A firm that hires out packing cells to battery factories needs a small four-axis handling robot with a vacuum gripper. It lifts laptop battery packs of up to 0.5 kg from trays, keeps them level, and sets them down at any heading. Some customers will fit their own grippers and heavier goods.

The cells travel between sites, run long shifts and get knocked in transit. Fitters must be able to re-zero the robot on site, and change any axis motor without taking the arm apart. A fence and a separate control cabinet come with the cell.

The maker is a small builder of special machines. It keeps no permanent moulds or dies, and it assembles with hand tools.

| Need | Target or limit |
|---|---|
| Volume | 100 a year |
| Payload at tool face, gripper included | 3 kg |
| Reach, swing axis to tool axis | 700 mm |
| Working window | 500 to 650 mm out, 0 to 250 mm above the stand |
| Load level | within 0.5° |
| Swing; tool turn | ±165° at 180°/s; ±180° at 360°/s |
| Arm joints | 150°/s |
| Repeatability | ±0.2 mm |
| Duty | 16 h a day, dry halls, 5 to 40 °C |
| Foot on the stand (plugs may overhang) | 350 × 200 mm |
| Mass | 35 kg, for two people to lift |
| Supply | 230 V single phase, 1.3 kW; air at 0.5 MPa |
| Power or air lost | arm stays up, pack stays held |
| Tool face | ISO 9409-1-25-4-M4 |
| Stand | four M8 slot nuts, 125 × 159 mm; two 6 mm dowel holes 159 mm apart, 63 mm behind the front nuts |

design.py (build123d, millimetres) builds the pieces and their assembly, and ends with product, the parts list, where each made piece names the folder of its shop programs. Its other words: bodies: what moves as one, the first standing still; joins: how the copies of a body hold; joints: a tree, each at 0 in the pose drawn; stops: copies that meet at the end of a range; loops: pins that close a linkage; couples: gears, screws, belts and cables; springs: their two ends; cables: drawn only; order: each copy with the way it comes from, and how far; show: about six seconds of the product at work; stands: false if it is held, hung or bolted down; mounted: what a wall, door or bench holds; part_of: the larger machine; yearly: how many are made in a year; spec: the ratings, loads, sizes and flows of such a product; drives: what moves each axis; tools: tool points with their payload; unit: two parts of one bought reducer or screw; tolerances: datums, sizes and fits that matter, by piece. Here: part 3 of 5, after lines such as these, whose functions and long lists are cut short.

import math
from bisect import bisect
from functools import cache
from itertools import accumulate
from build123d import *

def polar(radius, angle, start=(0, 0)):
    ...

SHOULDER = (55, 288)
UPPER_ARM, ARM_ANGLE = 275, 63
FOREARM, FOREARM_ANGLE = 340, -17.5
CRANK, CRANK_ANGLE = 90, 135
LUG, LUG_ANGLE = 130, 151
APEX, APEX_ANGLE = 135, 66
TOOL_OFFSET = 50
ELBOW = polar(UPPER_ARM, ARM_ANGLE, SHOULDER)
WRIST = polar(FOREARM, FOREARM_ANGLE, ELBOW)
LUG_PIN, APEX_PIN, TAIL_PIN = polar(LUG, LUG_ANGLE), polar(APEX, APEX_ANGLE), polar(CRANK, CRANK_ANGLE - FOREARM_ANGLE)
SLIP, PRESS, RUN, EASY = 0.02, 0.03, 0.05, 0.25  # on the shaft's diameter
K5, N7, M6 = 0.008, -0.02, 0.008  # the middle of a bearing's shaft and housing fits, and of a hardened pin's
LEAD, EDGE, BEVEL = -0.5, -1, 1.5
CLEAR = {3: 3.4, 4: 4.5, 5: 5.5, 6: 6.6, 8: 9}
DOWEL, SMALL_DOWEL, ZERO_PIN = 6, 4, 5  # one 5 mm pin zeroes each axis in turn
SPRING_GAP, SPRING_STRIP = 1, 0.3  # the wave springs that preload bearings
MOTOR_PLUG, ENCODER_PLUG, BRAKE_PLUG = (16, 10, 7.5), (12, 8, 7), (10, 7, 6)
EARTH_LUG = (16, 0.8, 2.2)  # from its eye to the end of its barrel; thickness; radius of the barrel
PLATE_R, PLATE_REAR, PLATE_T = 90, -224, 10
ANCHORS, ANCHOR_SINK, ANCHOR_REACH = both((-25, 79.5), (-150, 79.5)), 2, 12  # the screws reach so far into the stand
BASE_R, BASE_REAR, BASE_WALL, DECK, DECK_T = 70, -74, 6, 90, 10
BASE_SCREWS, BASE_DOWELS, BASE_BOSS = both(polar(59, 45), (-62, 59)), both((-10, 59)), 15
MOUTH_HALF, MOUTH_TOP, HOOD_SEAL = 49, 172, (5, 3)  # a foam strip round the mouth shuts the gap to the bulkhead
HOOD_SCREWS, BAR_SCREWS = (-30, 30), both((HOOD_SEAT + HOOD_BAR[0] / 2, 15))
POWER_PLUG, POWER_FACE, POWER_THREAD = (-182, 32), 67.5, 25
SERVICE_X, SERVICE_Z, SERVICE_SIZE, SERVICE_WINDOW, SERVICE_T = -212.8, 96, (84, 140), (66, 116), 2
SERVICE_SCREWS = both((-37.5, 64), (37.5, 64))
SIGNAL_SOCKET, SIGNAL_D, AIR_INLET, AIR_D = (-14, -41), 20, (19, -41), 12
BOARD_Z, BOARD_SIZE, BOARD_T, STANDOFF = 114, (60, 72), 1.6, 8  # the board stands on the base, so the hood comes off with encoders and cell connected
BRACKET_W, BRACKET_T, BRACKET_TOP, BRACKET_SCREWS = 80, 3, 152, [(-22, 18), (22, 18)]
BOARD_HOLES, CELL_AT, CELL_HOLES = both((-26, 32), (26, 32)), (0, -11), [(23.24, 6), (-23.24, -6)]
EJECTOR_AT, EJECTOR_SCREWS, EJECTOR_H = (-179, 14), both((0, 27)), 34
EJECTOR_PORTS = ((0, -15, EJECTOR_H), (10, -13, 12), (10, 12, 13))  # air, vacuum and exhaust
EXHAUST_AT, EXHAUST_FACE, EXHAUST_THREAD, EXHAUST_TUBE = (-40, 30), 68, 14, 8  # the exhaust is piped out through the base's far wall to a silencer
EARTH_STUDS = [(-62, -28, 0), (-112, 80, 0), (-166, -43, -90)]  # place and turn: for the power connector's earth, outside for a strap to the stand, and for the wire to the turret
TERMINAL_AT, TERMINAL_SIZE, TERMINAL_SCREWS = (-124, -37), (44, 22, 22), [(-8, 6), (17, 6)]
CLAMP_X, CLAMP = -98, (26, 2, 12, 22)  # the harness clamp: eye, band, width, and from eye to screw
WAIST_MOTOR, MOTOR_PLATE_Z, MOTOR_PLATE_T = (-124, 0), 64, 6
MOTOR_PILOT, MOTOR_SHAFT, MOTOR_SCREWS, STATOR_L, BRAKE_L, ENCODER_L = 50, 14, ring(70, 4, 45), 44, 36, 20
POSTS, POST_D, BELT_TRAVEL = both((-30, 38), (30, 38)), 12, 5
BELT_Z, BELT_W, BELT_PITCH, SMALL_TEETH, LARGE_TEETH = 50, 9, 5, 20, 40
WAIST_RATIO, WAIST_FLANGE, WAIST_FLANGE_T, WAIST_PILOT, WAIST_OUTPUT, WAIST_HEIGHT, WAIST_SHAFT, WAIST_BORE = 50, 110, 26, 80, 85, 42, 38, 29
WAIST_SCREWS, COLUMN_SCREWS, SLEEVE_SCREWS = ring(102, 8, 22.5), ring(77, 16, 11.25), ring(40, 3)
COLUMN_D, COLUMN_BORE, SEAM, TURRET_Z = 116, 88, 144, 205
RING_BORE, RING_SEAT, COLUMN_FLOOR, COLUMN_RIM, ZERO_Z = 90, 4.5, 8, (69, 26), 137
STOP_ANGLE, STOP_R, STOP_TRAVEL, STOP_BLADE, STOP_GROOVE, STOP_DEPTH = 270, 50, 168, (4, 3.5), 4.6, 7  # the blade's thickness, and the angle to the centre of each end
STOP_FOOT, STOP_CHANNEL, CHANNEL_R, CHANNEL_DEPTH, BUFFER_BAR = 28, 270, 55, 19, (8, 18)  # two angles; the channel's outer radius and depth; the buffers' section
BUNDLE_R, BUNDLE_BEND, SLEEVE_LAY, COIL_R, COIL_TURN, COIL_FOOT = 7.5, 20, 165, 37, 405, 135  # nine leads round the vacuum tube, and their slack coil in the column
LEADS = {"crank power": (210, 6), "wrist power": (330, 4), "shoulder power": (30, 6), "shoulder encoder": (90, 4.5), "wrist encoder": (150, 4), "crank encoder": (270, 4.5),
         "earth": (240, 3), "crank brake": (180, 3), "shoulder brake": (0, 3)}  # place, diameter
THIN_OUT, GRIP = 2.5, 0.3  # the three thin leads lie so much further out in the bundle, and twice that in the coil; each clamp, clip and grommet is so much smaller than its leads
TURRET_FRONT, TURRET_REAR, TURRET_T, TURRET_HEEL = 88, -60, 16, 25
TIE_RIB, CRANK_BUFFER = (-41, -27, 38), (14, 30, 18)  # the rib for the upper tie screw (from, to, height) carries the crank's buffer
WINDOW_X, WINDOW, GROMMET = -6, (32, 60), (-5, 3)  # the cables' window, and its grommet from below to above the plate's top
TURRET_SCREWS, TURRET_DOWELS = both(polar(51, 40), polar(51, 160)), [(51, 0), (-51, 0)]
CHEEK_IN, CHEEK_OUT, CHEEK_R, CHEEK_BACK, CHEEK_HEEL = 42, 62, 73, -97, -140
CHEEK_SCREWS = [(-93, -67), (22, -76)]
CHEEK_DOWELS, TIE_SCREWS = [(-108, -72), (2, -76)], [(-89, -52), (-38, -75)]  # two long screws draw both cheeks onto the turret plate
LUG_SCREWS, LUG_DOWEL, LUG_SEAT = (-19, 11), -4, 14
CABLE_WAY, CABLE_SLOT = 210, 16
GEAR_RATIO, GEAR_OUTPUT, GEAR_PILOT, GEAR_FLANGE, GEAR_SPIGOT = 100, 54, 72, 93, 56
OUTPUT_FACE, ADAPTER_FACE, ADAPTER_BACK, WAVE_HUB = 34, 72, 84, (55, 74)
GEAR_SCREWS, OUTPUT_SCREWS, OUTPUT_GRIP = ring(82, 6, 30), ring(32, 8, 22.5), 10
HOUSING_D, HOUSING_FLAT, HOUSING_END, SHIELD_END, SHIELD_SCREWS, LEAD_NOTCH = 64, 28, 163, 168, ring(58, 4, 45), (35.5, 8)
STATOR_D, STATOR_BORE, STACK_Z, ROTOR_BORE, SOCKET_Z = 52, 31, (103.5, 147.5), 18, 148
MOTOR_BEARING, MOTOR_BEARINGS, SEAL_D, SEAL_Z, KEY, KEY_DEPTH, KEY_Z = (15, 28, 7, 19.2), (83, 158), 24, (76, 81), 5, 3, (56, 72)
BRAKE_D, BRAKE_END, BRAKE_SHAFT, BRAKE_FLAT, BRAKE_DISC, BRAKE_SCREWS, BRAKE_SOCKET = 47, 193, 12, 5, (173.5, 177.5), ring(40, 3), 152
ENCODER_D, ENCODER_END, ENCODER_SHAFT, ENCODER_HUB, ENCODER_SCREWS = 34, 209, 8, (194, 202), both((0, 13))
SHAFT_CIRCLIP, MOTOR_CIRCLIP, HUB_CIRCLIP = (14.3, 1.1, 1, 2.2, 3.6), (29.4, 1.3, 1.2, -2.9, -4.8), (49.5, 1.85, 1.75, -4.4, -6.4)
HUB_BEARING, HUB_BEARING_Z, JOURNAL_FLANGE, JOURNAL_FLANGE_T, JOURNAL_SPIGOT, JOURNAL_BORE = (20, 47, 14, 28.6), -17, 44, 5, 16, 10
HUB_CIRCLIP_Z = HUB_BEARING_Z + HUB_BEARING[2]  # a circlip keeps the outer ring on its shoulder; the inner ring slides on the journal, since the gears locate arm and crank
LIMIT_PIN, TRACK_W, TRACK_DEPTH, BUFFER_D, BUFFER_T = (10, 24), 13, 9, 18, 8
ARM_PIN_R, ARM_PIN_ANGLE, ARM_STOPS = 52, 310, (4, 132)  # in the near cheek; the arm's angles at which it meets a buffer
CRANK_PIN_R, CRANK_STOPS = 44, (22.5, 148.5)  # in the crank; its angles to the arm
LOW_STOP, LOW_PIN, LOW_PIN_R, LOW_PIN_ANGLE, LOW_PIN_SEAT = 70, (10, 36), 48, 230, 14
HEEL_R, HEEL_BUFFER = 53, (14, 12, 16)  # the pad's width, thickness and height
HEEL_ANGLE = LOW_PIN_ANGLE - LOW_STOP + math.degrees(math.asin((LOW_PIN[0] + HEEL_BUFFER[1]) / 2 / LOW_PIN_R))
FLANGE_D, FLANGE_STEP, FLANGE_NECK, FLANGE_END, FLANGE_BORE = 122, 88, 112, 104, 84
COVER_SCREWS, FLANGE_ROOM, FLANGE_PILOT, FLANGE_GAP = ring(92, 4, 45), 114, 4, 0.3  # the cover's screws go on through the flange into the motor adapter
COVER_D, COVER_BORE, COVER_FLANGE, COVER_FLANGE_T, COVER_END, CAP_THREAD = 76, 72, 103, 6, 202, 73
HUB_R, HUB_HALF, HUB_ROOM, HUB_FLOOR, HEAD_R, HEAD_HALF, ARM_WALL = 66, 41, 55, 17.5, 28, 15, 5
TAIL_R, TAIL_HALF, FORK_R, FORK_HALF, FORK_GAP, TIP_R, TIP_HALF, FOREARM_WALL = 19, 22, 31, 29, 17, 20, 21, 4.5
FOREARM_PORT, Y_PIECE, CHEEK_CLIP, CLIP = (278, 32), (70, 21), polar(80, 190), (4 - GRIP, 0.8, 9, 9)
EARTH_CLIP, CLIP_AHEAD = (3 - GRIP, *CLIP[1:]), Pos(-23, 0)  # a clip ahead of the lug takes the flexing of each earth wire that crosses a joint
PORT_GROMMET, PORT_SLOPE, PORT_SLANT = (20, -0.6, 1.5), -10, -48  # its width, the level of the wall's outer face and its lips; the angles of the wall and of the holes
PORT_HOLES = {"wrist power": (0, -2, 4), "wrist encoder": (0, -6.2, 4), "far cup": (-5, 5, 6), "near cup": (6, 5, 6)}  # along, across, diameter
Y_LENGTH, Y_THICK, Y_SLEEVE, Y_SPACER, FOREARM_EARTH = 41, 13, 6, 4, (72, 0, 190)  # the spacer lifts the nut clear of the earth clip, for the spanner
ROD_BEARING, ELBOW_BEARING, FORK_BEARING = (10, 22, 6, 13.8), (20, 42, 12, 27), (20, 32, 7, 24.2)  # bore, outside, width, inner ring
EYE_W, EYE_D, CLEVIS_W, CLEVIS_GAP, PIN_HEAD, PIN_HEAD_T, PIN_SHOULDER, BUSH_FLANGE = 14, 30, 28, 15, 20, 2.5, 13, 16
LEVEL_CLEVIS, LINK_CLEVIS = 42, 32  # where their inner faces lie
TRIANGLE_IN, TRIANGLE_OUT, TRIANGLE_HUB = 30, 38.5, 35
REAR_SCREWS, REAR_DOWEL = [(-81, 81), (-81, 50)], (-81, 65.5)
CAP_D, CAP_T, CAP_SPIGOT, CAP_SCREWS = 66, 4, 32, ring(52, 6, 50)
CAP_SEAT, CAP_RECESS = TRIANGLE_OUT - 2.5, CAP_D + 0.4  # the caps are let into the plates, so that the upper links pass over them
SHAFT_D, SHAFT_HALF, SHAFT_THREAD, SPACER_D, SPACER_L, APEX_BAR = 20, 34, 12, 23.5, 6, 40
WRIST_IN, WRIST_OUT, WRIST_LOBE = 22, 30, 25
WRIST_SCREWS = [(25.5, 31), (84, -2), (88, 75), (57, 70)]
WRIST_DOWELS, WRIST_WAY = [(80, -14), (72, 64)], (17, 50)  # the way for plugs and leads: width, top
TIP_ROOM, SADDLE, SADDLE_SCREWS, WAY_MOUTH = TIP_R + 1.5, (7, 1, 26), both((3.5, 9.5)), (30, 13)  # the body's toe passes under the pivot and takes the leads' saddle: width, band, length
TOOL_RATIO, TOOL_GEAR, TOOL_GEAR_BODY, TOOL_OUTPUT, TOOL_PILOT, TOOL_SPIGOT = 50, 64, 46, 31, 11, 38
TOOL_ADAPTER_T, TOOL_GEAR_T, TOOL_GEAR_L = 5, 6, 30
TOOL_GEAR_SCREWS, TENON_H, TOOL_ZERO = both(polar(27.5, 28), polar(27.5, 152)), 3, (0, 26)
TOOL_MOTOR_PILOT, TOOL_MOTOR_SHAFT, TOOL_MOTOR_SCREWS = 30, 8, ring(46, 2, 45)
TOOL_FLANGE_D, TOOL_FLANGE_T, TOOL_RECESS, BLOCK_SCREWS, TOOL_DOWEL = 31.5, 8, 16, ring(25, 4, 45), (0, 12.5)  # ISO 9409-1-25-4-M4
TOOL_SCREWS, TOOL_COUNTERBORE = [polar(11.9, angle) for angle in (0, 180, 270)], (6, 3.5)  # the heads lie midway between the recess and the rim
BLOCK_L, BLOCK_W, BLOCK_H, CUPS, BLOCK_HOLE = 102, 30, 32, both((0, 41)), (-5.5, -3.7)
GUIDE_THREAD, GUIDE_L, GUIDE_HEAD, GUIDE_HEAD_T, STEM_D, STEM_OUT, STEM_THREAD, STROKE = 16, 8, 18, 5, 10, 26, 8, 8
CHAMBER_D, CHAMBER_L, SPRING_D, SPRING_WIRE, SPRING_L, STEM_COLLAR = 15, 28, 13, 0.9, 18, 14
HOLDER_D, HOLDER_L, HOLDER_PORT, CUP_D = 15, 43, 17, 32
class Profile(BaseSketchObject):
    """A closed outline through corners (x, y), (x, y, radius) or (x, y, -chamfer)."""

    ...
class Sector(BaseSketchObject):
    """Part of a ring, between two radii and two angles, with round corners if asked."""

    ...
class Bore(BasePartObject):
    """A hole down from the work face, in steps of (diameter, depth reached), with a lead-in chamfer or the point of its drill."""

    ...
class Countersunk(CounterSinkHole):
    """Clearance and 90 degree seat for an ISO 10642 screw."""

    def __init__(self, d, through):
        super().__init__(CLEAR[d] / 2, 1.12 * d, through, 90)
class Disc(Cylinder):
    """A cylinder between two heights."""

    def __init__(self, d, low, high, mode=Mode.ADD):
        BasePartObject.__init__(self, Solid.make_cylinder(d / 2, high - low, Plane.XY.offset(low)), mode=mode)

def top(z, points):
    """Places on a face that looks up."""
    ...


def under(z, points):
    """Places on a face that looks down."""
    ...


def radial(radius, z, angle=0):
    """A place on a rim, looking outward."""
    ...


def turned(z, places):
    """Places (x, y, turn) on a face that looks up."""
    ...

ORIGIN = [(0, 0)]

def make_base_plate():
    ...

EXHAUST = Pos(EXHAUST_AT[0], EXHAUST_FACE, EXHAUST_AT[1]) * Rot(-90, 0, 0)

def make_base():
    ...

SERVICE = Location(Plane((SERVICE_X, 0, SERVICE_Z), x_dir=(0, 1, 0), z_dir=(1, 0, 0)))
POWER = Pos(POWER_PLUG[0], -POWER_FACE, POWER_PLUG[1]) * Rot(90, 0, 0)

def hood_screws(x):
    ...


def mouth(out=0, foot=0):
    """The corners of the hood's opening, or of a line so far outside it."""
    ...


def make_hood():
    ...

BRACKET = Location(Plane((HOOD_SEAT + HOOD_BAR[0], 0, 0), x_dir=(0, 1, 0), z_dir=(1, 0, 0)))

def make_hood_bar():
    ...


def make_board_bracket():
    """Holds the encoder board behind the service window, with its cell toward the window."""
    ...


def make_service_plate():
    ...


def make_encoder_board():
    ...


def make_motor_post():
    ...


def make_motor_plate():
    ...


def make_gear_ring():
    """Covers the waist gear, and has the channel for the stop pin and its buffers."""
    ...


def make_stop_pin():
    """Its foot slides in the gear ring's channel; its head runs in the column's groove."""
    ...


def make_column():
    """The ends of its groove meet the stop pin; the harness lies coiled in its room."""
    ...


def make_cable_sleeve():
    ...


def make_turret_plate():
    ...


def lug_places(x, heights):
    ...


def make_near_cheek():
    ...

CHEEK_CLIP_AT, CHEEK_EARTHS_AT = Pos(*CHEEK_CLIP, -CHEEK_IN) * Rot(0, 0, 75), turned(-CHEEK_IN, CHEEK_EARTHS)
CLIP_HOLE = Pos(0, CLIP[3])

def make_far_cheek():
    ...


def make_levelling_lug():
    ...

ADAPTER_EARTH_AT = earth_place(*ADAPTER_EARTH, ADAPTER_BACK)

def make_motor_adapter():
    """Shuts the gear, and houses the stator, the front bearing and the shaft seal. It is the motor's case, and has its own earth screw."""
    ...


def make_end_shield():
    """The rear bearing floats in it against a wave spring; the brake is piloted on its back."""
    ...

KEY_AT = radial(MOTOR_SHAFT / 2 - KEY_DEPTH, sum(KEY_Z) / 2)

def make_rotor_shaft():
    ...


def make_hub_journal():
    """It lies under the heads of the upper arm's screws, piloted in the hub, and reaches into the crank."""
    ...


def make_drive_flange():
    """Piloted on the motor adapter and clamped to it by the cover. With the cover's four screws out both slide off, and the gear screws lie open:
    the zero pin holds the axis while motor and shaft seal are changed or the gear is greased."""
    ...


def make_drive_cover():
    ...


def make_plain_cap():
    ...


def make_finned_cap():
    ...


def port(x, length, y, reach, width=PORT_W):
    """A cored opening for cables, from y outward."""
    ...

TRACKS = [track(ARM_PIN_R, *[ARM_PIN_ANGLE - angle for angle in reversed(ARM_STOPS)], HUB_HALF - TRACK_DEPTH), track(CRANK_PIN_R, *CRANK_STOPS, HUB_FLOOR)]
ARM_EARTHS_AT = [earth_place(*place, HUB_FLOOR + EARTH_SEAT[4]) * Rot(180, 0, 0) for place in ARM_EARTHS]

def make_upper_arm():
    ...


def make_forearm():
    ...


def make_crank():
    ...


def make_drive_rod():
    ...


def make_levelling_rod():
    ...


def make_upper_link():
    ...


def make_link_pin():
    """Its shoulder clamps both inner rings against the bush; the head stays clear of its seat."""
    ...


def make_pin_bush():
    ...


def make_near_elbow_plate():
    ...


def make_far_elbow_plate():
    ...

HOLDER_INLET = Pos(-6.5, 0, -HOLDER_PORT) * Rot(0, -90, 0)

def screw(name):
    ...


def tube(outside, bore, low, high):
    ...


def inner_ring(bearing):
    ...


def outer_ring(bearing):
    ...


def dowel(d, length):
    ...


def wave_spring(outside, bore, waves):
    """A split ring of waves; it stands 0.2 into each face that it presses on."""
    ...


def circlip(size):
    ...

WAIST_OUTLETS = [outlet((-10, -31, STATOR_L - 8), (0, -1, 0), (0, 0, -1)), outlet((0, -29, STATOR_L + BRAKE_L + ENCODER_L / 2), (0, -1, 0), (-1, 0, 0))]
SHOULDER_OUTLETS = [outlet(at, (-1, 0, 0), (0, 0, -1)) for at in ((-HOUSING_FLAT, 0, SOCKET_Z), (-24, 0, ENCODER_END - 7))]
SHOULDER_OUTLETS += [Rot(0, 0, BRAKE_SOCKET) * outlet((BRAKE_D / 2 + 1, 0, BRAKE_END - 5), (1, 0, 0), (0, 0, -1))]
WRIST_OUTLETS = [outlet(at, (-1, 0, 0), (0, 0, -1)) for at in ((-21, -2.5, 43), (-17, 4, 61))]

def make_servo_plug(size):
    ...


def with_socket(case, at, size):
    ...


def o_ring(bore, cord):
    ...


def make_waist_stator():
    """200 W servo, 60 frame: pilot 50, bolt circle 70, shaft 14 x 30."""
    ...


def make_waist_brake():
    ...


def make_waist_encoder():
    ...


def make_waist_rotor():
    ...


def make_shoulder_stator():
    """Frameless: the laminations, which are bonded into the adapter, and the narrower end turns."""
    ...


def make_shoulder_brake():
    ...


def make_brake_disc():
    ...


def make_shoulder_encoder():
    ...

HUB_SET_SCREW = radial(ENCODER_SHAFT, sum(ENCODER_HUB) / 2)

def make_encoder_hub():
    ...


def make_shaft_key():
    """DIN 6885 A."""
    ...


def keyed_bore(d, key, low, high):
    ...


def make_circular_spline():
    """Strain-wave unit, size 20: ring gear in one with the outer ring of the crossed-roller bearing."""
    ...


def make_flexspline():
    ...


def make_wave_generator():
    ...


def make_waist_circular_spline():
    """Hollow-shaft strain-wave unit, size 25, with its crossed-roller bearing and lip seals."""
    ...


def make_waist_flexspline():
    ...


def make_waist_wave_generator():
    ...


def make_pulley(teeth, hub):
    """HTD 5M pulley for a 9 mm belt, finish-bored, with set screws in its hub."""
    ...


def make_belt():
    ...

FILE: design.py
def make_wrist_encoder():
    with BuildPart() as encoder:
        Disc(30, 52, 68.5)
        chamfer(encoder.edges().sort_by(Axis.Z)[-1], 2)
        Disc(TOOL_MOTOR_SHAFT + 0.2, 52, 58, mode=Mode.SUBTRACT)
    return with_socket(encoder.part, WRIST_OUTLETS[1], ENCODER_PLUG)


def make_wrist_rotor():
    with BuildPart() as rotor:
        Disc(TOOL_MOTOR_SHAFT, -25, 57)
        Disc(18, 10.1, 45.9)
        with Locations((TOOL_MOTOR_SHAFT / 2 - 0.3, 0, -17)):  # key 3 x 3
            Box(3, 3, 14)
    return rotor.part


def make_wrist_circular_spline():
    """Strain-wave unit, size 14, with its crossed-roller bearing. The gear's maker houses it to order: the catalogue flange of 73 is too wide for this wrist."""
    with BuildPart() as spline:
        Disc(TOOL_GEAR, -TOOL_GEAR_T, 0)
        Disc(TOOL_GEAR_BODY, 1 - TOOL_GEAR_L, -TOOL_GEAR_T)
        chamfer(spline.edges().sort_by(Axis.Z)[0], 0.8)
        Disc(TOOL_SPIGOT - SLIP, 0, 2)
        with Locations(top(2, ORIGIN)):
            Bore((35.7, 22), (TOOL_OUTPUT + 0.1, 40))
        Disc(38.1, -26.05, -21.95, mode=Mode.SUBTRACT)
        with Locations(under(-TOOL_GEAR_T, TOOL_GEAR_SCREWS)):
            Countersunk(3, TOOL_GEAR_T)
        with Locations(TOOL_ZERO):
            Hole(CLEAR[ZERO_PIN] / 2)
        with Locations(radial(TOOL_GEAR_BODY / 2, -20, -62)):  # grease port
            Bore((3, 3))
    return spline.part


def make_wrist_flexspline():
    with BuildPart() as spline:
        Disc(TOOL_OUTPUT, -TOOL_GEAR_L, -19.9)
        Disc(38, -26, -22)
        Disc(35.5, -19.9, 0)
        Disc(34.5, -18.5, 0, mode=Mode.SUBTRACT)
        with Locations(under(-TOOL_GEAR_L, ORIGIN)):
            Bore((TOOL_PILOT, 4))
        with Locations(under(-TOOL_GEAR_L, TOOL_SCREWS)):
            Bore((3, 9))
        with Locations(under(-TOOL_GEAR_L, [TOOL_DOWEL])):
            Bore((SMALL_DOWEL, 5))
    return spline.part


def make_wrist_wave_generator():
    with BuildPart() as wave:
        Disc(29.5, -7, -1)
        Disc(34.3, -6, -2)
        Disc(20, -15, -7)
        add(keyed_bore(TOOL_MOTOR_SHAFT, 3, -15, 0), mode=Mode.SUBTRACT)
        with Locations(radial(10, -11, 180)):
            Bore((4, 7))
    return wave.part


def make_fitting(thread, length, hexagon, body, reach, bore):
    """A threaded socket or push-in fitting: hexagon on z = 0, thread below it."""
    with BuildPart() as fitting:
        with BuildSketch():
            RegularPolygon(hexagon / 2, 6, major_radius=False)
        extrude(amount=4)
        Disc(body, 4, reach)
        chamfer(fitting.edges().sort_by(Axis.Z)[-1], 0.6)
        Disc(thread, -length, 0)
        with Locations(top(reach, ORIGIN)):
            Bore((bore, reach - 4), (0.4 * thread, reach + length))
    return fitting.part


def make_nut(thread, hexagon):
    with BuildPart() as nut:
        with BuildSketch():
            RegularPolygon(hexagon / 2, 6, major_radius=False)
            Circle(thread / 2, mode=Mode.SUBTRACT)
        extrude(amount=4)
    return nut.part


def make_plug(insert):
    r = insert / 2
    with BuildPart() as plug:
        with BuildSketch(Plane.XZ):
            Profile((5, 4), (r, 4), (r, 14), (r + 3, 14, EDGE), (r + 3, 28, EDGE), (9.5, 28), (9, 44), (6, 52), (5, 52))
        revolve(axis=Axis.Z)
    return plug.part


HARNESS_OUTLET = Pos(0, 18, -15) * Rot(-90, 0, 0)


def make_harness_plug():
    """Angled, with its lead upward."""
    with BuildPart() as plug:
        Disc(POWER_THREAD, -22, -8)
        chamfer(plug.edges().sort_by(Axis.Z)[0], -EDGE)
        with Locations(HARNESS_OUTLET):
            Disc(12, -10, 0)
    return plug.part


def make_terminal_block():
    with BuildPart() as block:
        Box(*TERMINAL_SIZE, align=(Align.CENTER, Align.CENTER, Align.MIN))
        with Locations(TERMINAL_SCREWS):
            Hole(CLEAR[4] / 2)
    return block.part


def bundle_place(name, turn=0):
    """Where a lead lies round the vacuum tube."""
    angle, d = LEADS[name]
    return polar(BUNDLE_R + THIN_OUT * (d < 4), angle + turn)


def make_harness_grommet():
    """Slit to each hole, so that the leads are laid in with their plugs on; the slits are shut"""
    with BuildPart() as grommet:
        for lip, height in zip((0, 3), GROMMET):
            with BuildSketch():
                RectangleRounded(WINDOW[0] + 2 * lip, WINDOW[1] + 2 * lip, 10 + lip)
            extrude(amount=height)
        Hole(6 / 2)
        for name, (_, d) in LEADS.items():
            with Locations(bundle_place(name, SLEEVE_LAY + COIL_TURN)):
                Hole((d - GRIP) / 2)
    return grommet.part


def make_clamp_insert():
    """It fills the harness clamp's eye and grips each lead; slit like the grommet"""
    with BuildPart() as insert:
        Disc(CLAMP[0], -CLAMP[2] / 2, CLAMP[2] / 2)
        Hole(6 / 2)
        for name, (_, d) in LEADS.items():
            with Locations(bundle_place(name)):
                Hole((d - GRIP) / 2)
    return insert.part


PORT_WALL = Pos(FOREARM_PORT[0], PORT_GROMMET[1]) * Rot(0, 0, PORT_SLOPE)


def port_hole(name):
    """The middle of a hole in the forearm's grommet, looking out along it."""
    along, across, _ = PORT_HOLES[name]
    return PORT_WALL * Pos(along, FOREARM_WALL / 2, across) * Rot(0, 0, PORT_SLANT - PORT_SLOPE) * Rot(0, 90, 0)


def make_port_grommet():
    """It lines the forearm's port and grips the wrist's two leads; slit like the other"""
    width, _, lip = PORT_GROMMET
    with BuildPart() as grommet:
        with Locations(PORT_WALL * Pos(0, FOREARM_WALL / 2)):
            Box(2 * FOREARM_PORT[1], FOREARM_WALL + 2 * lip, 2 * width)
        add(port(*FOREARM_PORT, 10, -38, width), mode=Mode.INTERSECT)
        for level in (0, FOREARM_WALL + lip):
            with BuildSketch(Plane(PORT_WALL * Pos(0, level) * Rot(90, 0, 0))):
                RectangleRounded(FOREARM_PORT[1] + 3 * lip, width + 2 * lip, 6)
            extrude(amount=lip)
        for name, (*_, d) in PORT_HOLES.items():
            with Locations(port_hole(name)):
                Disc(d - GRIP * (d < 6), -15, 15, mode=Mode.SUBTRACT)
    return grommet.part


def make_hood_seal():
    with BuildPart() as seal:
        with BuildSketch(Plane.YZ.offset(BASE_REAR)):
            Profile(*mouth(HOOD_SEAL[0] + 0.5, PLATE_T))
            Profile(*mouth(0.5), mode=Mode.SUBTRACT)
        extrude(amount=-HOOD_SEAL[1])
    return seal.part


def make_waist_buffer():
    """A straight bar with rounded ends, bent into its channel and bonded at the channel's end."""
    with BuildPart() as buffer:
        with BuildSketch(Plane.XY.offset(SEAM - CHANNEL_DEPTH)):
            Sector(CHANNEL_R - BUFFER_BAR[0], CHANNEL_R, 0, (STOP_CHANNEL - STOP_FOOT) / 2, 3)
        extrude(amount=BUFFER_BAR[1])
    return buffer.part


def make_crank_buffer():
    """Both ears of the crank meet it just past the end of their travel, 3 degrees before the forearm would meet the apex bar."""
    with BuildPart() as buffer:
        Box(*CRANK_BUFFER, align=(Align.CENTER, Align.CENTER, Align.MIN))
    return buffer.part


def make_heel_buffer():
    with BuildPart() as buffer:
        Box(*HEEL_BUFFER, align=(Align.MAX, Align.CENTER, Align.MIN))
    return buffer.part


def make_hub_buffer():
    with BuildPart() as buffer:
        Disc(BUFFER_D, 0, BUFFER_T)
        chamfer(buffer.edges().filter_by(GeomType.CIRCLE), -LEAD)
    return buffer.part


def make_ejector():
    with BuildPart() as ejector:
        Box(20, 64, 5, align=(Align.CENTER, Align.CENTER, Align.MIN))
        Box(20, 44, EJECTOR_H, align=(Align.CENTER, Align.CENTER, Align.MIN))
        with Locations(EJECTOR_SCREWS):
            Hole(CLEAR[4] / 2)
        for at, turn, d in zip(EJECTOR_PORTS, (0, 90, 90), (6, 6, EXHAUST_TUBE)):
            with Locations(Pos(*at) * Rot(0, turn, 0)):
                Bore((d, 8))
    return ejector.part


def make_silencer():
    """Its stem plugs into a push-in fitting."""
    with BuildPart() as silencer:
        Disc(EXHAUST_TUBE, -8, 2)
        Disc(15, 2, 22)
        chamfer(silencer.edges().sort_by(Axis.Z)[-1], 1.5)
        Disc(EXHAUST_TUBE - 2.5, -8, 19, mode=Mode.SUBTRACT)
    return silencer.part


def make_earth_lug():
    reach, t, r = EARTH_LUG
    with BuildPart() as lug:
        Disc(8, 0, t)
        with Locations((-reach / 2, 0, t / 2)):
            Box(reach - 4, 4, t)
        with Locations((4 - reach, 0, r)):
            Cylinder(r, 8, rotation=(0, 90, 0))
        Hole(4.3 / 2)
    return lug.part


def p_clip(eye, band, width, reach, screw, pitch=0):
    """The leads run along x, and the foot lies along y; with a pitch, the eye holds two leads so far apart."""
    with BuildPart() as clip:
        with BuildSketch(Plane.YZ):
            Rectangle(reach + width / 2, band, align=Align.MIN)
            for d, mode in ((eye + 2 * band, Mode.ADD), (eye, Mode.SUBTRACT)):
                with Locations((0, (eye + pitch) / 2 + band)):
                    SlotCenterToCenter(pitch, d, rotation=90, mode=mode) if pitch else Circle(d / 2, mode=mode)
        extrude(amount=width / 2, both=True)
        with Locations((0, reach)):
            Hole(CLEAR[screw] / 2)
    return clip.part

def make_saddle():
    """Two screws press it, and two leads side by side, onto the wrist body's toe."""
    (width, band, length), high = SADDLE, 4 - GRIP
    with BuildPart() as saddle:
        with BuildSketch(Plane.YZ):
            half = [(length / 2, 0), (length / 2, band), (4 + band, band, 0.5), (4 + band, high + band, 2 + band)]
            inside = [(-4, 0, 0.5 + band), (-4, high, 2), (4, high, 2), (4, 0, 0.5 + band)]
            Profile(*half, *[(-y, z, *edge) for y, z, *edge in reversed(half)], *inside)
        extrude(amount=width)
        with Locations(SADDLE_SCREWS):
            Hole(CLEAR[3] / 2)
    return saddle.part


def make_y_piece():
    end, r = Y_LENGTH / 2, Y_THICK / 2
    with BuildPart() as piece:
        with BuildSketch():
            half = [(-end, r, 2), (-6, r), (0, 2 * r), (end, 2 * r, 2)]
            Profile(*half, *[(x, -y, *edge) for x, y, *edge in reversed(half)])
        extrude(amount=Y_THICK)
        Hole(Y_SLEEVE / 2)
        with Locations([Pos(-end, 0, r) * Rot(0, -90, 0)] + [Pos(end, y, r) * Rot(0, 90, 0) for y in (-r, r)]):
            Bore((6, 15))
    return piece.part


def make_lock_nut():
    with BuildPart() as nut:
        with BuildSketch():
            RegularPolygon(7 / 2, 6, major_radius=False)
        extrude(amount=3.2)
        Disc(6.6, 3.2, 5)
        Hole(4 / 2)
    return nut.part


def make_cup_nipple():
    with BuildPart() as nipple:
        with BuildSketch():
            RegularPolygon(6, 6, major_radius=False)
        extrude(amount=-5)
        Disc(5, 0, 5)
        Disc(6, -8, -5)
        Disc(8, -10, -8)
        Hole(2.5 / 2)
    return nipple.part


def make_suction_cup():
    with BuildPart() as cup:
        with BuildSketch(Plane.XZ):
            Profile((3, -5), (7, -5, 1), (7, -10.5, 2), (CUP_D / 2, -16), (CUP_D / 2 - 0.5, -16.6), (4, -12), (4, -8), (3, -8))
        revolve(axis=Axis.Z)
    return cup.part


# ---- Frames. The robot looks toward -y; in a link's frame x runs along the link and z toward the near side.

BASE = Pos(0, 0, ANCHOR_REACH) * Rot(0, 0, -90)
FLIP = Rot(180, 0, 0)


def link(at, angle=0, across=0):
    return BASE * Rot(90, 0, 0) * Pos(*at, across) * Rot(0, 0, angle)


CHEEKS, ELBOW_PLATES, WRIST_SIDES = link(SHOULDER), link(ELBOW), link(WRIST)
ARM, FORE, CRANK_FRAME = link(SHOULDER, ARM_ANGLE), link(ELBOW, FOREARM_ANGLE), link(SHOULDER, CRANK_ANGLE)
DRIVES = [link(SHOULDER, CABLE_WAY - 180), link(SHOULDER, CABLE_WAY - 180) * FLIP]
OUTPUTS = [ARM, CRANK_FRAME * FLIP]
WAIST_GEAR, WAIST_SERVO = BASE * Pos(0, 0, DECK), BASE * Pos(*WAIST_MOTOR, MOTOR_PLATE_Z + MOTOR_PLATE_T)
PULLEYS = [BASE * Pos(*WAIST_MOTOR, BELT_Z), BASE * Pos(0, 0, BELT_Z + BELT_W) * FLIP]
TERMINALS = BASE * Pos(*TERMINAL_AT, PLATE_T)
TURRET, PANEL, EJECTOR = BASE * Pos(0, 0, TURRET_Z), BASE * SERVICE, BASE * Pos(*EJECTOR_AT, PLATE_T)
BOARD = BASE * BRACKET * Pos(0, BOARD_Z, STANDOFF)
CLAMP_EYE = BASE * Pos(CLAMP_X, 0, PLATE_T + CLAMP[0] / 2 + CLAMP[1]) * Rot(0, 90, 0)
WRIST_FOOT = BASE * Pos(WRIST[0] + TOOL_OFFSET, 0, WRIST[1] - WRIST_LOBE)
WRIST_SERVO, WRIST_GEAR = WRIST_FOOT * Pos(0, 0, TENON_H), WRIST_FOOT * Pos(0, 0, -TOOL_ADAPTER_T)
TOOL_FACE = WRIST_GEAR * Pos(0, 0, -TOOL_GEAR_L)
BLOCK = TOOL_FACE * Pos(0, 0, -TOOL_FLANGE_T)
GUIDES = [BLOCK * Pos(*cup, -BLOCK_H) for cup in CUPS]
HOLDERS = [guide * Pos(0, 0, -GUIDE_HEAD_T - STEM_OUT) * Rot(0, 0, 30) for guide in GUIDES]
CUP_SEATS = [holder * Pos(0, 0, -HOLDER_L) for holder in HOLDERS]
CRANK_PIN, LEVEL_PIN, LINK_PIN = polar(CRANK, CRANK_ANGLE, SHOULDER), polar(LUG, LUG_ANGLE, SHOULDER), polar(APEX, APEX_ANGLE, ELBOW)
DRIVE_ROD, LEVEL_ROD = link(CRANK_PIN, ARM_ANGLE), link(LEVEL_PIN, ARM_ANGLE, LEVEL_CLEVIS + CLEVIS_W / 2)
LINKS = [link(LINK_PIN, FOREARM_ANGLE, side * (LINK_CLEVIS + CLEVIS_W / 2)) * turn for side, turn in ((1, Pos(FOREARM, 0) * Rot(0, 0, 180)), (-1, FLIP))]  # lips outward
CLIPS = [CHEEKS * CHEEK_CLIP_AT, FORE * Pos(*Y_PIECE, Y_THICK - FORK_GAP) * Rot(0, 0, 180) * Pos(0, -CLIP[3])]
Y_PORTS = FORE * Pos(*Y_PIECE, Y_THICK / 2 - FORK_GAP)
SADDLE_SEAT = WRIST_SIDES * Pos(0, -WRIST_LOBE) * Rot(90, 0, 0)
# Each end of an earth wire has a lug and a screw of its own: three on the base plate, two on the far cheek, two in the upper arm, one on each motor adapter, one in the forearm.
EARTHS = [*[("base", BASE * at) for at in turned(PLATE_T, EARTH_STUDS)], *[("turret", CHEEKS * at) for at in CHEEK_EARTHS_AT], *[("upper arm", ARM * at) for at in ARM_EARTHS_AT],
          *[("turret", drive * ADAPTER_EARTH_AT) for drive in DRIVES], ("forearm", FORE * turned(-FORK_GAP, [FOREARM_EARTH])[0])]
EARTH_CLIPS = [*[(body, at * CLIP_AHEAD) for body, at in EARTHS[4:7]], ("forearm", FORE * Pos(*Y_PIECE, Y_THICK - FORK_GAP + CLIP[1]) * CLIP_HOLE.inverse())]
Y_STACK = EARTH_CLIPS[3][1] * CLIP_HOLE * Pos(0, 0, CLIP[1])
SIDES = [Pos(), FLIP]
# The eight rod ends: the body of the clevis, the body of the rod, and the clevis's inner face.
PIVOTS = [("crank", "drive rod", CRANK_FRAME * Pos(CRANK, 0, -CLEVIS_W / 2)), ("forearm", "drive rod", FORE * Pos(*TAIL_PIN, -CLEVIS_W / 2)),
          ("turret", "levelling rod", CHEEKS * Pos(*LUG_PIN, LEVEL_CLEVIS)), ("elbow plates", "levelling rod", ELBOW_PLATES * Pos(*LUG_PIN, LEVEL_CLEVIS)),
          *[(body, rod, frame * Pos(*APEX_PIN) * side * Pos(0, 0, LINK_CLEVIS)) for body, frame in (("wrist", WRIST_SIDES), ("elbow plates", ELBOW_PLATES))
            for rod, side in zip(("near link", "far link"), SIDES)]]
ROD_RINGS = [(fork, rod, at * Pos(0, 0, (CLEVIS_W - EYE_W) / 2 + k * ROD_BEARING[2])) for fork, rod, at in PIVOTS for k in (0, 1)]
HEAD_RINGS = [FORE * side * Pos(0, 0, HEAD_HALF - ELBOW_BEARING[2]) for side in SIDES]
FORK_RINGS = [FORE * side * Pos(0, 0, HEAD_HALF + SPACER_L) for side in SIDES]
MOTOR_RINGS = top(MOTOR_BEARINGS[0], ORIGIN) + top(MOTOR_BEARINGS[1], ORIGIN)
TIP_RINGS = [WRIST_SIDES * side * Pos(0, 0, TIP_HALF - FORK_BEARING[2]) for side in SIDES]


def on(body, frames, places=(Pos(),)):
    """Copies on a body (or on one body for each frame): every place in every frame."""
    frames = frames if isinstance(frames, list) else [frames]
    bodies = body if isinstance(body, list) else [body] * len(frames)
    return [(b, frame * place) for b, frame in zip(bodies, frames) for place in places]


def mirrored(body, frame, z, points):
    """Copies on the near and on the far face of a pair of plates."""
    return on(body, frame, top(z, points) + under(-z, points))


DRIVEN, ROTORS, STEMS = ["upper arm", "crank"], ["shoulder rotor", "crank rotor"], ["far stem", "near stem"]
# Every copy: its body and its place.
COPIES = {
    "Base plate": on("base", BASE), "Base": on("base", BASE), "Hood": on("base", BASE), "Service plate": on("base", PANEL), "Encoder board": on("base", BOARD),
    "Anchor screw": on("base", BASE, top(PLATE_T - ANCHOR_SINK, ANCHORS)),
    "Base screw": on("base", BASE, under(6.5, BASE_SCREWS)),
    "Hood bar": on("base", BASE), "Bar screw": on("base", BASE, under(5.5, BAR_SCREWS)), "Hood screw": on("base", BASE, hood_screws(SERVICE_X)),
    "Post screw": on("base", BASE * Pos(*WAIST_MOTOR), under(5.5, POSTS) + top(MOTOR_PLATE_Z + MOTOR_PLATE_T + 1, POSTS)),
    "Slot washer": on("base", WAIST_SERVO, top(0, POSTS)),
    "Motor post": on("base", BASE * Pos(*WAIST_MOTOR), top(PLATE_T, POSTS)),
    "Motor plate": on("base", BASE * Pos(*WAIST_MOTOR, MOTOR_PLATE_Z)),
    "Panel screw": on("base", PANEL, under(-SERVICE_T, SERVICE_SCREWS)),
    "Board bracket": on("base", BASE * BRACKET), "Bracket screw": on("base", BASE * BRACKET, top(BRACKET_T, BRACKET_SCREWS)), "Standoff": on("base", BOARD, top(-STANDOFF, BOARD_HOLES)),
    "Board screw": on("base", BOARD, top(BOARD_T, BOARD_HOLES)),
    "Power socket": on("base", BASE * POWER), "Power plug": on("base", BASE * POWER), "Harness plug": on("base", BASE * POWER),
    "Signal socket": on("base", PANEL, under(-SERVICE_T, [SIGNAL_SOCKET])), "Socket nut": on("base", PANEL, top(0, [SIGNAL_SOCKET])),
    "Signal plug": on("base", PANEL, under(-SERVICE_T, [SIGNAL_SOCKET])), "Inner signal plug": on("base", PANEL, top(0, [SIGNAL_SOCKET])),
    "Earth lug": EARTHS, "Earth screw": [(body, at * Pos(0, 0, EARTH_LUG[1])) for body, at in EARTHS[:-1]],
    "Earth stud": on("forearm", FORE, under(-FORK_GAP - 5, [FOREARM_EARTH[:2]])), "Earth nut": on("forearm", EARTHS[-1][1] * Pos(0, 0, EARTH_LUG[1])), "Hood seal": on("base", BASE),
    "Terminal block": on("base", TERMINALS), "Terminal screw": on("base", TERMINALS, top(TERMINAL_SIZE[2], TERMINAL_SCREWS)),
    "Harness clamp": on("base", BASE * Pos(CLAMP_X, 0, PLATE_T)), "Clamp screw": on("base", BASE * Pos(CLAMP_X, CLAMP[3], PLATE_T + CLAMP[1])),
    "Clamp insert": on("base", CLAMP_EYE), "Harness grommet": on("turret", TURRET * Pos(WINDOW_X, 0, TURRET_T)),
    "Air inlet": on("base", PANEL, under(-SERVICE_T, [AIR_INLET])), "Inlet nut": on("base", PANEL, top(0, [AIR_INLET])),
    "Ejector": on("base", EJECTOR), "Ejector screw": on("base", EJECTOR, top(5, EJECTOR_SCREWS)),
    "Exhaust union": on("base", BASE * EXHAUST), "Silencer": on("base", BASE * EXHAUST * Pos(0, 0, 12)),
    "Waist stator": on("base", WAIST_SERVO), "Waist brake": on("base", WAIST_SERVO), "Waist encoder": on("base", WAIST_SERVO), "Waist rotor": on("waist rotor", WAIST_SERVO),
    "Waist motor plug": on("base", WAIST_SERVO, WAIST_OUTLETS[:1]), "Waist encoder plug": on("base", WAIST_SERVO, WAIST_OUTLETS[1:]),
    "Motor pulley": on("waist rotor", PULLEYS[0]), "Gear pulley": on("waist input", PULLEYS[1]), "Belt": on("base", BASE * Pos(0, 0, BELT_Z)),
    "Waist circular spline": on("base", WAIST_GEAR), "Waist flexspline": on("turret", WAIST_GEAR), "Waist wave generator": on("waist input", WAIST_GEAR),
    "Gear ring": on("base", BASE), "Waist gear screw": on("base", WAIST_GEAR, top(WAIST_FLANGE_T + RING_SEAT, WAIST_SCREWS)),
    "Stop pin": on("base", BASE * Rot(0, 0, STOP_ANGLE)), "Waist buffer": on("base", BASE, [Rot(0, 0, STOP_ANGLE + angle) for angle in (STOP_FOOT / 2, -STOP_CHANNEL / 2)]),
    "Column": on("turret", BASE), "Column screw": on("turret", WAIST_GEAR, top(WAIST_HEIGHT + COLUMN_RIM[1], COLUMN_SCREWS)),
    "Cable sleeve": on("turret", BASE), "Sleeve screw": on("turret", WAIST_GEAR, top(WAIST_HEIGHT + COLUMN_FLOOR + 4, SLEEVE_SCREWS)),
    "Turret plate": on("turret", TURRET), "Turret screw": on("turret", TURRET, top(9, TURRET_SCREWS)),
    "Near cheek": on("turret", CHEEKS), "Far cheek": on("turret", CHEEKS), "Cheek screw": mirrored("turret", CHEEKS, CHEEK_OUT - 6.5, CHEEK_SCREWS),
    "Tie screw": on("turret", CHEEKS, under(6.5 - CHEEK_OUT, TIE_SCREWS)), "Crank buffer": on("turret", TURRET * Pos(sum(TIE_RIB[:2]) / 2, 0, TIE_RIB[2])),
    "Limit pin": on("turret", CHEEKS, under(CHEEK_IN + LIMIT_PIN[1] - TRACK_DEPTH, [polar(ARM_PIN_R, ARM_PIN_ANGLE)])) + on("crank", CRANK_FRAME * Pos(CRANK_PIN_R, 0)),
    "Hub buffer": on("upper arm", ARM, [place for (radius, ends, floor), face, level in zip(TRACKS, (top, under), (0, TRACK_DEPTH))
                                        for place in face(floor + level, [polar(radius, end) for end in ends])]),
    "Low stop pin": on("turret", CHEEKS, top(-CHEEK_IN - LOW_PIN_SEAT, [polar(LOW_PIN_R, LOW_PIN_ANGLE)])),
    "Heel buffer": on("crank", CRANK_FRAME * Rot(0, 0, HEEL_ANGLE) * Pos(HEEL_R, 0, -OUTPUT_FACE - 2)), "Hub circlip": on("crank", CRANK_FRAME * Pos(0, 0, HUB_CIRCLIP_Z)),
    "Hub journal": on("upper arm", ARM), "Hub screw": on("upper arm", ARM, under(OUTPUT_FACE - OUTPUT_GRIP - JOURNAL_FLANGE_T, OUTPUT_SCREWS)),
    "Hub bearing inner ring": on("upper arm", CRANK_FRAME * Pos(0, 0, HUB_BEARING_Z)), "Hub bearing outer ring": on("crank", CRANK_FRAME * Pos(0, 0, HUB_BEARING_Z)),
    "Levelling lug": on("turret", CHEEKS), "Lug screw": on("turret", CHEEKS, lug_places(CHEEK_BACK - LUG_SEAT, LUG_SCREWS)),
    "Dowel": on("base", BASE, top(PLATE_T - 8, BASE_DOWELS)) + on("turret", TURRET, top(-8, TURRET_DOWELS)) + mirrored("turret", CHEEKS, CHEEK_IN - 7.5, CHEEK_DOWELS)
    + on("turret", CHEEKS, lug_places(CHEEK_BACK + 7.5, [LUG_DOWEL])) + on("elbow plates", ELBOW_PLATES, top(TRIANGLE_IN + 1, [REAR_DOWEL])),
    "Shoulder circular spline": on("turret", DRIVES), "Shoulder flexspline": on(DRIVEN, OUTPUTS), "Shoulder wave generator": on(ROTORS, DRIVES),
    "Shoulder stator": on("turret", DRIVES), "Shoulder rotor": on(ROTORS, DRIVES), "Rotor shaft": on(ROTORS, DRIVES), "Shaft key": on(ROTORS, DRIVES, [KEY_AT]),
    "Motor bearing inner ring": on(ROTORS, DRIVES, MOTOR_RINGS), "Motor bearing outer ring": on("turret", DRIVES, MOTOR_RINGS), "Shaft seal": on("turret", DRIVES),
    "Motor circlip": on("turret", DRIVES, top(MOTOR_BEARINGS[0] + MOTOR_BEARING[2], ORIGIN)), "Shaft circlip": on(ROTORS, DRIVES, under(MOTOR_BEARINGS[0], ORIGIN)),
    "Motor spring": on("turret", DRIVES, top(MOTOR_BEARINGS[1] + MOTOR_BEARING[2], ORIGIN)), "End shield": on("turret", DRIVES), "Shield screw": on("turret", DRIVES, top(SHIELD_END, SHIELD_SCREWS)),
    "Shoulder brake": on("turret", DRIVES), "Brake disc": on(ROTORS, DRIVES), "Brake screw": on("turret", DRIVES, top(BRAKE_END, BRAKE_SCREWS)),
    "Shoulder encoder": on("turret", DRIVES), "Encoder hub": on(ROTORS, DRIVES), "Hub set screw": on(ROTORS, DRIVES, [HUB_SET_SCREW]),
    "Encoder screw": on("turret", DRIVES, top(ENCODER_END, ENCODER_SCREWS)),
    "Shoulder motor plug": on("turret", DRIVES, SHOULDER_OUTLETS[:1]), "Shoulder encoder plug": on("turret", DRIVES, SHOULDER_OUTLETS[1:2]),
    "Shoulder brake plug": on("turret", DRIVES, SHOULDER_OUTLETS[2:]),
    "Motor adapter": on("turret", DRIVES), "Gear seal": on("turret", DRIVES, top(ADAPTER_FACE + 0.6, ORIGIN)),
    "Motor screw": on("base", WAIST_SERVO, top(6, MOTOR_SCREWS)),
    "Gear screw": on("turret", DRIVES, top(ADAPTER_BACK - 8, GEAR_SCREWS)),
    "Output screw": on("crank", OUTPUTS[1], under(OUTPUT_FACE - OUTPUT_GRIP, OUTPUT_SCREWS)),
    "Set screw": on("waist rotor", PULLEYS[0], [radial(MOTOR_SHAFT / 2 + 6, -6, a) for a in (90, 180)]) + on("waist input", PULLEYS[1], [radial(WAIST_SHAFT / 2 + 6, -6, a) for a in (90, 180)])
    + on(ROTORS, DRIVES, [radial(MOTOR_SHAFT / 2 + 6, WAVE_HUB[0] + 4, 180)]) + on("wrist rotor", WRIST_GEAR, [radial(TOOL_MOTOR_SHAFT / 2 + 6, -11, 180)]),
    "Drive flange": on("turret", DRIVES),
    "Drive cover": on("turret", DRIVES), "Cover screw": on("turret", DRIVES, top(FLANGE_END + COVER_FLANGE_T, COVER_SCREWS)),
    "Finned cap": on("turret", CHEEKS), "Plain cap": on("turret", DRIVES[1]),
    "Upper arm": on("upper arm", ARM), "Crank": on("crank", CRANK_FRAME), "Forearm": on("forearm", FORE),
    "Drive rod": on("drive rod", DRIVE_ROD), "Levelling rod": on("levelling rod", LEVEL_ROD), "Upper link": on(["near link", "far link"], LINKS),
    "Rod bearing inner ring": [(fork, at) for fork, _, at in ROD_RINGS], "Rod bearing outer ring": [(rod, at) for _, rod, at in ROD_RINGS],
    "Link pin": [(fork, at) for fork, _, at in PIVOTS], "Pin bush": [(fork, at) for fork, _, at in PIVOTS[:6]],
    "Pin screw": [(fork, at * Pos(0, 0, CLEVIS_W)) for fork, _, at in PIVOTS[:6]], "Apex screw": [(fork, at * Pos(0, 0, CLEVIS_W)) for fork, _, at in PIVOTS[6:]],
    "Near elbow plate": on("elbow plates", ELBOW_PLATES), "Far elbow plate": on("elbow plates", ELBOW_PLATES), "Rear clevis": on("elbow plates", ELBOW_PLATES),
    "Clevis screw": on("elbow plates", ELBOW_PLATES, under(TRIANGLE_IN, REAR_SCREWS)), "Apex bar": on("elbow plates", ELBOW_PLATES * Pos(*APEX_PIN)),
    "Elbow shaft": on("elbow plates", ELBOW_PLATES), "Elbow cap": on("elbow plates", ELBOW_PLATES, [Pos(), FLIP * Rot(0, 0, -100)]),
    "Head spacer": on("elbow plates", ELBOW_PLATES), "Elbow spacer": mirrored("elbow plates", ELBOW_PLATES, HEAD_HALF, ORIGIN),
    "Elbow spring": on("forearm", FORK_RINGS[1] * Pos(0, 0, -SPRING_GAP)),
    "Cap screw": mirrored("elbow plates", ELBOW_PLATES, CAP_SEAT + CAP_T, CAP_SCREWS), "Shaft screw": mirrored("elbow plates", ELBOW_PLATES, CAP_SEAT + CAP_T, ORIGIN),
    "Elbow bearing inner ring": on("elbow plates", HEAD_RINGS), "Elbow bearing outer ring": on("upper arm", HEAD_RINGS),
    "Forearm bearing inner ring": on("elbow plates", FORK_RINGS) + on("wrist", TIP_RINGS), "Forearm bearing outer ring": on("forearm", FORK_RINGS + TIP_RINGS),
    "Cable clip": on(["turret", "forearm"], CLIPS), "Y piece": on("forearm", FORE, top(-FORK_GAP, [Y_PIECE])), "Y screw": on("forearm", FORE, under(-FORK_GAP - 5, [Y_PIECE])),
    "Y sleeve": on("forearm", FORE, top(-FORK_GAP, [Y_PIECE])), "Port grommet": on("forearm", FORE),
    "Wrist saddle": on("wrist", SADDLE_SEAT), "Saddle screw": on("wrist", SADDLE_SEAT, top(SADDLE[1], SADDLE_SCREWS)),
    "Earth clip": EARTH_CLIPS, "Y spacer": on("forearm", Y_STACK), "Y nut": on("forearm", Y_STACK * Pos(0, 0, Y_SPACER)),
    "Clip screw": [(body, at * CLIP_HOLE * Pos(0, 0, CLIP[1])) for body, at in (("turret", CLIPS[0]), *EARTH_CLIPS[:3])],
    "Wrist shaft": on("wrist", WRIST_SIDES), "Wrist shim": on("wrist", WRIST_SIDES, under(-TIP_HALF, ORIGIN)), "Wrist spring": on("wrist", WRIST_SIDES, top(TIP_HALF, ORIGIN)),
    "Pivot screw": on("wrist", WRIST_SIDES, under(-WRIST_OUT, ORIGIN)), "Wrist dowel": mirrored("wrist", WRIST_SIDES, WRIST_IN - 4, WRIST_DOWELS),
    "Wrist body": on("wrist", WRIST_SIDES), "Near wrist side": on("wrist", WRIST_SIDES), "Far wrist side": on("wrist", WRIST_SIDES),
    "Side screw": mirrored("wrist", WRIST_SIDES, WRIST_IN + 4, WRIST_SCREWS),
    "Wrist adapter": on("wrist", WRIST_FOOT), "Wrist seal": on("wrist", WRIST_GEAR, top(0.4, ORIGIN)),
    "Wrist stator": on("wrist", WRIST_SERVO), "Wrist encoder": on("wrist", WRIST_SERVO), "Wrist rotor": on("wrist rotor", WRIST_SERVO),
    "Wrist motor plug": on("wrist", WRIST_SERVO, WRIST_OUTLETS[:1]), "Wrist encoder plug": on("wrist", WRIST_SERVO, WRIST_OUTLETS[1:]),
    "Wrist motor screw": on("wrist", WRIST_SERVO, top(4, TOOL_MOTOR_SCREWS)),
    "Wrist circular spline": on("wrist", WRIST_GEAR), "Wrist flexspline": on("tool", WRIST_GEAR), "Wrist wave generator": on("wrist rotor", WRIST_GEAR),
    "Wrist gear screw": on("wrist", WRIST_GEAR, under(-TOOL_GEAR_T, TOOL_GEAR_SCREWS)),
    "Tool flange": on("tool", TOOL_FACE), "Tool screw": on("tool", TOOL_FACE, under(TOOL_COUNTERBORE[1] - TOOL_FLANGE_T, TOOL_SCREWS)), "Tool dowel": on("tool", TOOL_FACE, under(4, [TOOL_DOWEL])),
    "Tool block": on("tool", BLOCK), "Block screw": on("tool", BLOCK, under(-10, BLOCK_SCREWS)),
    "Stem bush": on("tool", GUIDES, top(-GUIDE_HEAD_T, ORIGIN)), "Tip bush": on("tool", GUIDES, top(CHAMBER_L, ORIGIN)),
    "Stem guide": on("tool", GUIDES), "Stem spring": on("tool", GUIDES, top(CHAMBER_L - SPRING_L, ORIGIN)), "Cup stem": on(STEMS, GUIDES),
    "Cup holder": on(STEMS, HOLDERS), "Tube fitting": on(STEMS, HOLDERS, [HOLDER_INLET]), "Cup nipple": on(STEMS, CUP_SEATS), "Suction cup": on(STEMS, CUP_SEATS),
}
SCREWS = {"Anchor screw": "ISO7380 M8x20", "Base screw": "ISO4762 M6x16", "Bar screw": "ISO4762 M5x16", "Hood screw": "ISO4762 M5x16", "Post screw": "ISO4762 M5x16", "Panel screw": "ISO7380 M3x6",
          "Board screw": "ISO7380 M3x6", "Ejector screw": "ISO4762 M4x12", "Earth screw": "ISO4762 M4x8", "Waist gear screw": "ISO4762 M4x40", "Column screw": "ISO4762 M4x35", "Sleeve screw": "ISO4762 M3x10",
          "Turret screw": "ISO4762 M6x20", "Cheek screw": "ISO4762 M6x25", "Lug screw": "ISO4762 M6x25", "Motor screw": "ISO4762 M5x12", "Gear screw": "ISO4762 M5x25",
          "Output screw": "ISO4762 M6x20", "Set screw": "ISO4026 M4x6", "Cover screw": "ISO7380 M4x35", "Pin screw": "ISO10642 M5x30",
          "Apex screw": "ISO10642 M5x35", "Clevis screw": "ISO10642 M5x16", "Cap screw": "ISO10642 M3x10", "Shaft screw": "ISO10642 M5x16", "Y screw": "ISO4762 M4x30",
          "Side screw": "ISO4762 M3x10", "Wrist motor screw": "ISO4762 M4x10", "Wrist gear screw": "ISO10642 M3x20", "Tool screw": "ISO4762 M3x10", "Block screw": "ISO4762 M4x16",
          "Terminal screw": "ISO4762 M4x30", "Clamp screw": "ISO4762 M5x10", "Tie screw": "ISO4762 M6x110", "Hub screw": "ISO4762 M6x25", "Shield screw": "ISO4762 M3x12",
          "Brake screw": "ISO4762 M3x30", "Encoder screw": "ISO7380 M3x20", "Clip screw": "ISO7380 M4x8", "Pivot screw": "ISO7380 M5x12", "Hub set screw": "ISO4026 M3x4",
          "Bracket screw": "ISO7380 M4x10", "Earth stud": "ISO4762 M4x12", "Saddle screw": "ISO7380 M3x5"}


def placed(name, piece=None):
    piece = piece or screw(name)
    return [place * piece for _, place in COPIES[name]]


if __name__ == "__main__":
    assembly = Compound(children=[
        *placed("Base plate", make_base_plate()),  # Base plate
        *placed("Base", make_base()),  # Base
        *placed("Hood", make_hood()),  # Hood
        *placed("Hood seal", make_hood_seal()),  # Hood seal
        *placed("Service plate", make_service_plate()),  # Service plate
        *placed("Encoder board", make_encoder_board()),  # Encoder board
        *placed("Anchor screw"),  # Anchor screw
        *placed("Base screw"),  # Base screw
        *placed("Hood bar", make_hood_bar()),  # Hood bar
        *placed("Bar screw"),  # Bar screw
        *placed("Hood screw"),  # Hood screw
        *placed("Post screw"),  # Post screw
        *placed("Slot washer", tube(10, 5.3, 0, 1)),  # Slot washer
        *placed("Motor post", make_motor_post()),  # Motor post
        *placed("Motor plate", make_motor_plate()),  # Motor plate
        *placed("Panel screw"),  # Panel screw
        *placed("Board bracket", make_board_bracket()),  # Board bracket
        *placed("Bracket screw"),  # Bracket screw
        *placed("Standoff", tube(4.2, 3, 0, STANDOFF)),  # Standoff
        *placed("Board screw"),  # Board screw
        *placed("Power socket", make_fitting(POWER_THREAD, 8, 28, 26, 14, 21)),  # Power socket
        *placed("Power plug", make_plug(21)),  # Power plug
        *placed("Harness plug", make_harness_plug()),  # Harness plug
        *placed("Terminal block", make_terminal_block()),  # Terminal block
        *placed("Terminal screw"),  # Terminal screw
        *placed("Harness clamp", p_clip(*CLAMP, 5)),  # Harness clamp
        *placed("Clamp insert", make_clamp_insert()),  # Clamp insert
        *placed("Clamp screw"),  # Clamp screw
        *placed("Harness grommet", make_harness_grommet()),  # Harness grommet
        *placed("Signal socket", make_fitting(SIGNAL_D, 9, 24, 22, 14, 16)),  # Signal socket
        *placed("Socket nut", make_nut(SIGNAL_D, 24)),  # Socket nut
        *placed("Signal plug", make_plug(16)),  # Signal plug
        *placed("Inner signal plug", tube(SIGNAL_D - 1, 6, 7, 13)),  # Inner signal plug
        *placed("Earth lug", make_earth_lug()),  # Earth lug
        *placed("Earth screw"),  # Earth screw
        *placed("Earth stud"),  # Earth stud
        *placed("Earth nut", make_lock_nut()),  # Earth nut
        *placed("Air inlet", make_fitting(AIR_D, 14, 15, 12, 12, 6)),  # Air inlet
        *placed("Inlet nut", make_nut(AIR_D, 17)),  # Inlet nut
        *placed("Ejector", make_ejector()),  # Ejector
        *placed("Ejector screw"),  # Ejector screw
        *placed("Exhaust union", make_fitting(EXHAUST_THREAD, 14, 17, 14, 12, EXHAUST_TUBE)),  # Exhaust union
        *placed("Silencer", make_silencer()),  # Silencer
        *placed("Waist stator", make_waist_stator()),  # Waist stator
        *placed("Waist brake", make_waist_brake()),  # Waist brake
        *placed("Waist encoder", make_waist_encoder()),  # Waist encoder
        *placed("Waist rotor", make_waist_rotor()),  # Waist rotor
        *placed("Waist motor plug", make_servo_plug(MOTOR_PLUG)),  # Waist motor plug
        *placed("Waist encoder plug", make_servo_plug(ENCODER_PLUG)),  # Waist encoder plug
        *placed("Motor pulley", make_pulley(SMALL_TEETH, 26)),  # Motor pulley
        *placed("Gear pulley", make_pulley(LARGE_TEETH, 50)),  # Gear pulley
        *placed("Belt", make_belt()),  # Belt
        *placed("Waist circular spline", make_waist_circular_spline()),  # Waist circular spline
        *placed("Waist flexspline", make_waist_flexspline()),  # Waist flexspline
        *placed("Waist wave generator", make_waist_wave_generator()),  # Waist wave generator
        *placed("Gear ring", make_gear_ring()),  # Gear ring
        *placed("Waist gear screw"),  # Waist gear screw
        *placed("Stop pin", make_stop_pin()),  # Stop pin
        *placed("Waist buffer", make_waist_buffer()),  # Waist buffer
        *placed("Column", make_column()),  # Column
        *placed("Column screw"),  # Column screw
        *placed("Cable sleeve", make_cable_sleeve()),  # Cable sleeve
        *placed("Sleeve screw"),  # Sleeve screw

        *placed("Turret plate", make_turret_plate()),  # Turret plate
        *placed("Turret screw"),  # Turret screw
        *placed("Near cheek", make_near_cheek()),  # Near cheek
        *placed("Far cheek", make_far_cheek()),  # Far cheek
        *placed("Cheek screw"),  # Cheek screw
        *placed("Tie screw"),  # Tie screw
        *placed("Limit pin", dowel(LIMIT_PIN[0] + M6, LIMIT_PIN[1])),  # Limit pin
        *placed("Hub buffer", make_hub_buffer()),  # Hub buffer
        *placed("Crank buffer", make_crank_buffer()),  # Crank buffer
        *placed("Low stop pin", dowel(LOW_PIN[0] + M6, LOW_PIN[1])),  # Low stop pin
        *placed("Heel buffer", make_heel_buffer()),  # Heel buffer
        *placed("Levelling lug", make_levelling_lug()),  # Levelling lug
        *placed("Lug screw"),  # Lug screw
        *placed("Dowel", dowel(DOWEL, 16)),  # Dowel
        *placed("Shoulder circular spline", make_circular_spline()),  # Shoulder circular spline
        *placed("Shoulder flexspline", make_flexspline()),  # Shoulder flexspline
        *placed("Shoulder wave generator", make_wave_generator()),  # Shoulder wave generator
        *placed("Shoulder stator", make_shoulder_stator()),  # Shoulder stator
        *placed("Shoulder brake", make_shoulder_brake()),  # Shoulder brake
        *placed("Brake disc", make_brake_disc()),  # Brake disc
        *placed("Brake screw"),  # Brake screw
        *placed("Shoulder encoder", make_shoulder_encoder()),  # Shoulder encoder
        *placed("Encoder hub", make_encoder_hub()),  # Encoder hub
        *placed("Hub set screw"),  # Hub set screw
        *placed("Encoder screw"),  # Encoder screw
        *placed("Shoulder motor plug", make_servo_plug(MOTOR_PLUG)),  # Shoulder motor plug
        *placed("Shoulder encoder plug", make_servo_plug(ENCODER_PLUG)),  # Shoulder encoder plug
        *placed("Shoulder brake plug", make_servo_plug(BRAKE_PLUG)),  # Shoulder brake plug
        *placed("Shoulder rotor", tube(STATOR_BORE - 1, ROTOR_BORE, *STACK_Z)),  # Shoulder rotor
        *placed("Rotor shaft", make_rotor_shaft()),  # Rotor shaft
        *placed("Shaft key", make_shaft_key()),  # Shaft key
        *placed("Motor bearing inner ring", inner_ring(MOTOR_BEARING)),  # Motor bearing inner ring
        *placed("Motor bearing outer ring", outer_ring(MOTOR_BEARING)),  # Motor bearing outer ring
        *placed("Motor circlip", circlip(MOTOR_CIRCLIP)),  # Motor circlip
        *placed("Shaft circlip", circlip(SHAFT_CIRCLIP)),  # Shaft circlip
        *placed("Motor spring", wave_spring(MOTOR_BEARING[1], 24.5, waves=4)),  # Motor spring
        *placed("Shaft seal", tube(SEAL_D, MOTOR_BEARING[0], *SEAL_Z)),  # Shaft seal
        *placed("End shield", make_end_shield()),  # End shield
        *placed("Shield screw"),  # Shield screw
        *placed("Motor adapter", make_motor_adapter()),  # Motor adapter
        *placed("Gear seal", o_ring(GEAR_SPIGOT, 1.5)),  # Gear seal
        *placed("Motor screw"),  # Motor screw
        *placed("Gear screw"),  # Gear screw
        *placed("Output screw"),  # Output screw
        *placed("Set screw"),  # Set screw
        *placed("Drive flange", make_drive_flange()),  # Drive flange
        *placed("Drive cover", make_drive_cover()),  # Drive cover
        *placed("Cover screw"),  # Cover screw
        *placed("Finned cap", make_finned_cap()),  # Finned cap
        *placed("Plain cap", make_plain_cap()),  # Plain cap
        *placed("Upper arm", make_upper_arm()),  # Upper arm
        *placed("Hub journal", make_hub_journal()),  # Hub journal
        *placed("Hub screw"),  # Hub screw
        *placed("Hub bearing inner ring", inner_ring(HUB_BEARING)),  # Hub bearing inner ring
        *placed("Hub bearing outer ring", outer_ring(HUB_BEARING)),  # Hub bearing outer ring
        *placed("Hub circlip", circlip(HUB_CIRCLIP)),  # Hub circlip
        *placed("Crank", make_crank()),  # Crank
        *placed("Forearm", make_forearm()),  # Forearm
        *placed("Drive rod", make_drive_rod()),  # Drive rod
        *placed("Levelling rod", make_levelling_rod()),  # Levelling rod
        *placed("Upper link", make_upper_link()),  # Upper link
        *placed("Rod bearing inner ring", inner_ring(ROD_BEARING)),  # Rod bearing inner ring
        *placed("Rod bearing outer ring", outer_ring(ROD_BEARING)),  # Rod bearing outer ring
        *placed("Link pin", make_link_pin()),  # Link pin
        *placed("Pin bush", make_pin_bush()),  # Pin bush
        *placed("Pin screw"),  # Pin screw
        *placed("Apex screw"),  # Apex screw
        *placed("Near elbow plate", make_near_elbow_plate()),  # Near elbow plate
        *placed("Far elbow plate", make_far_elbow_plate()),  # Far elbow plate
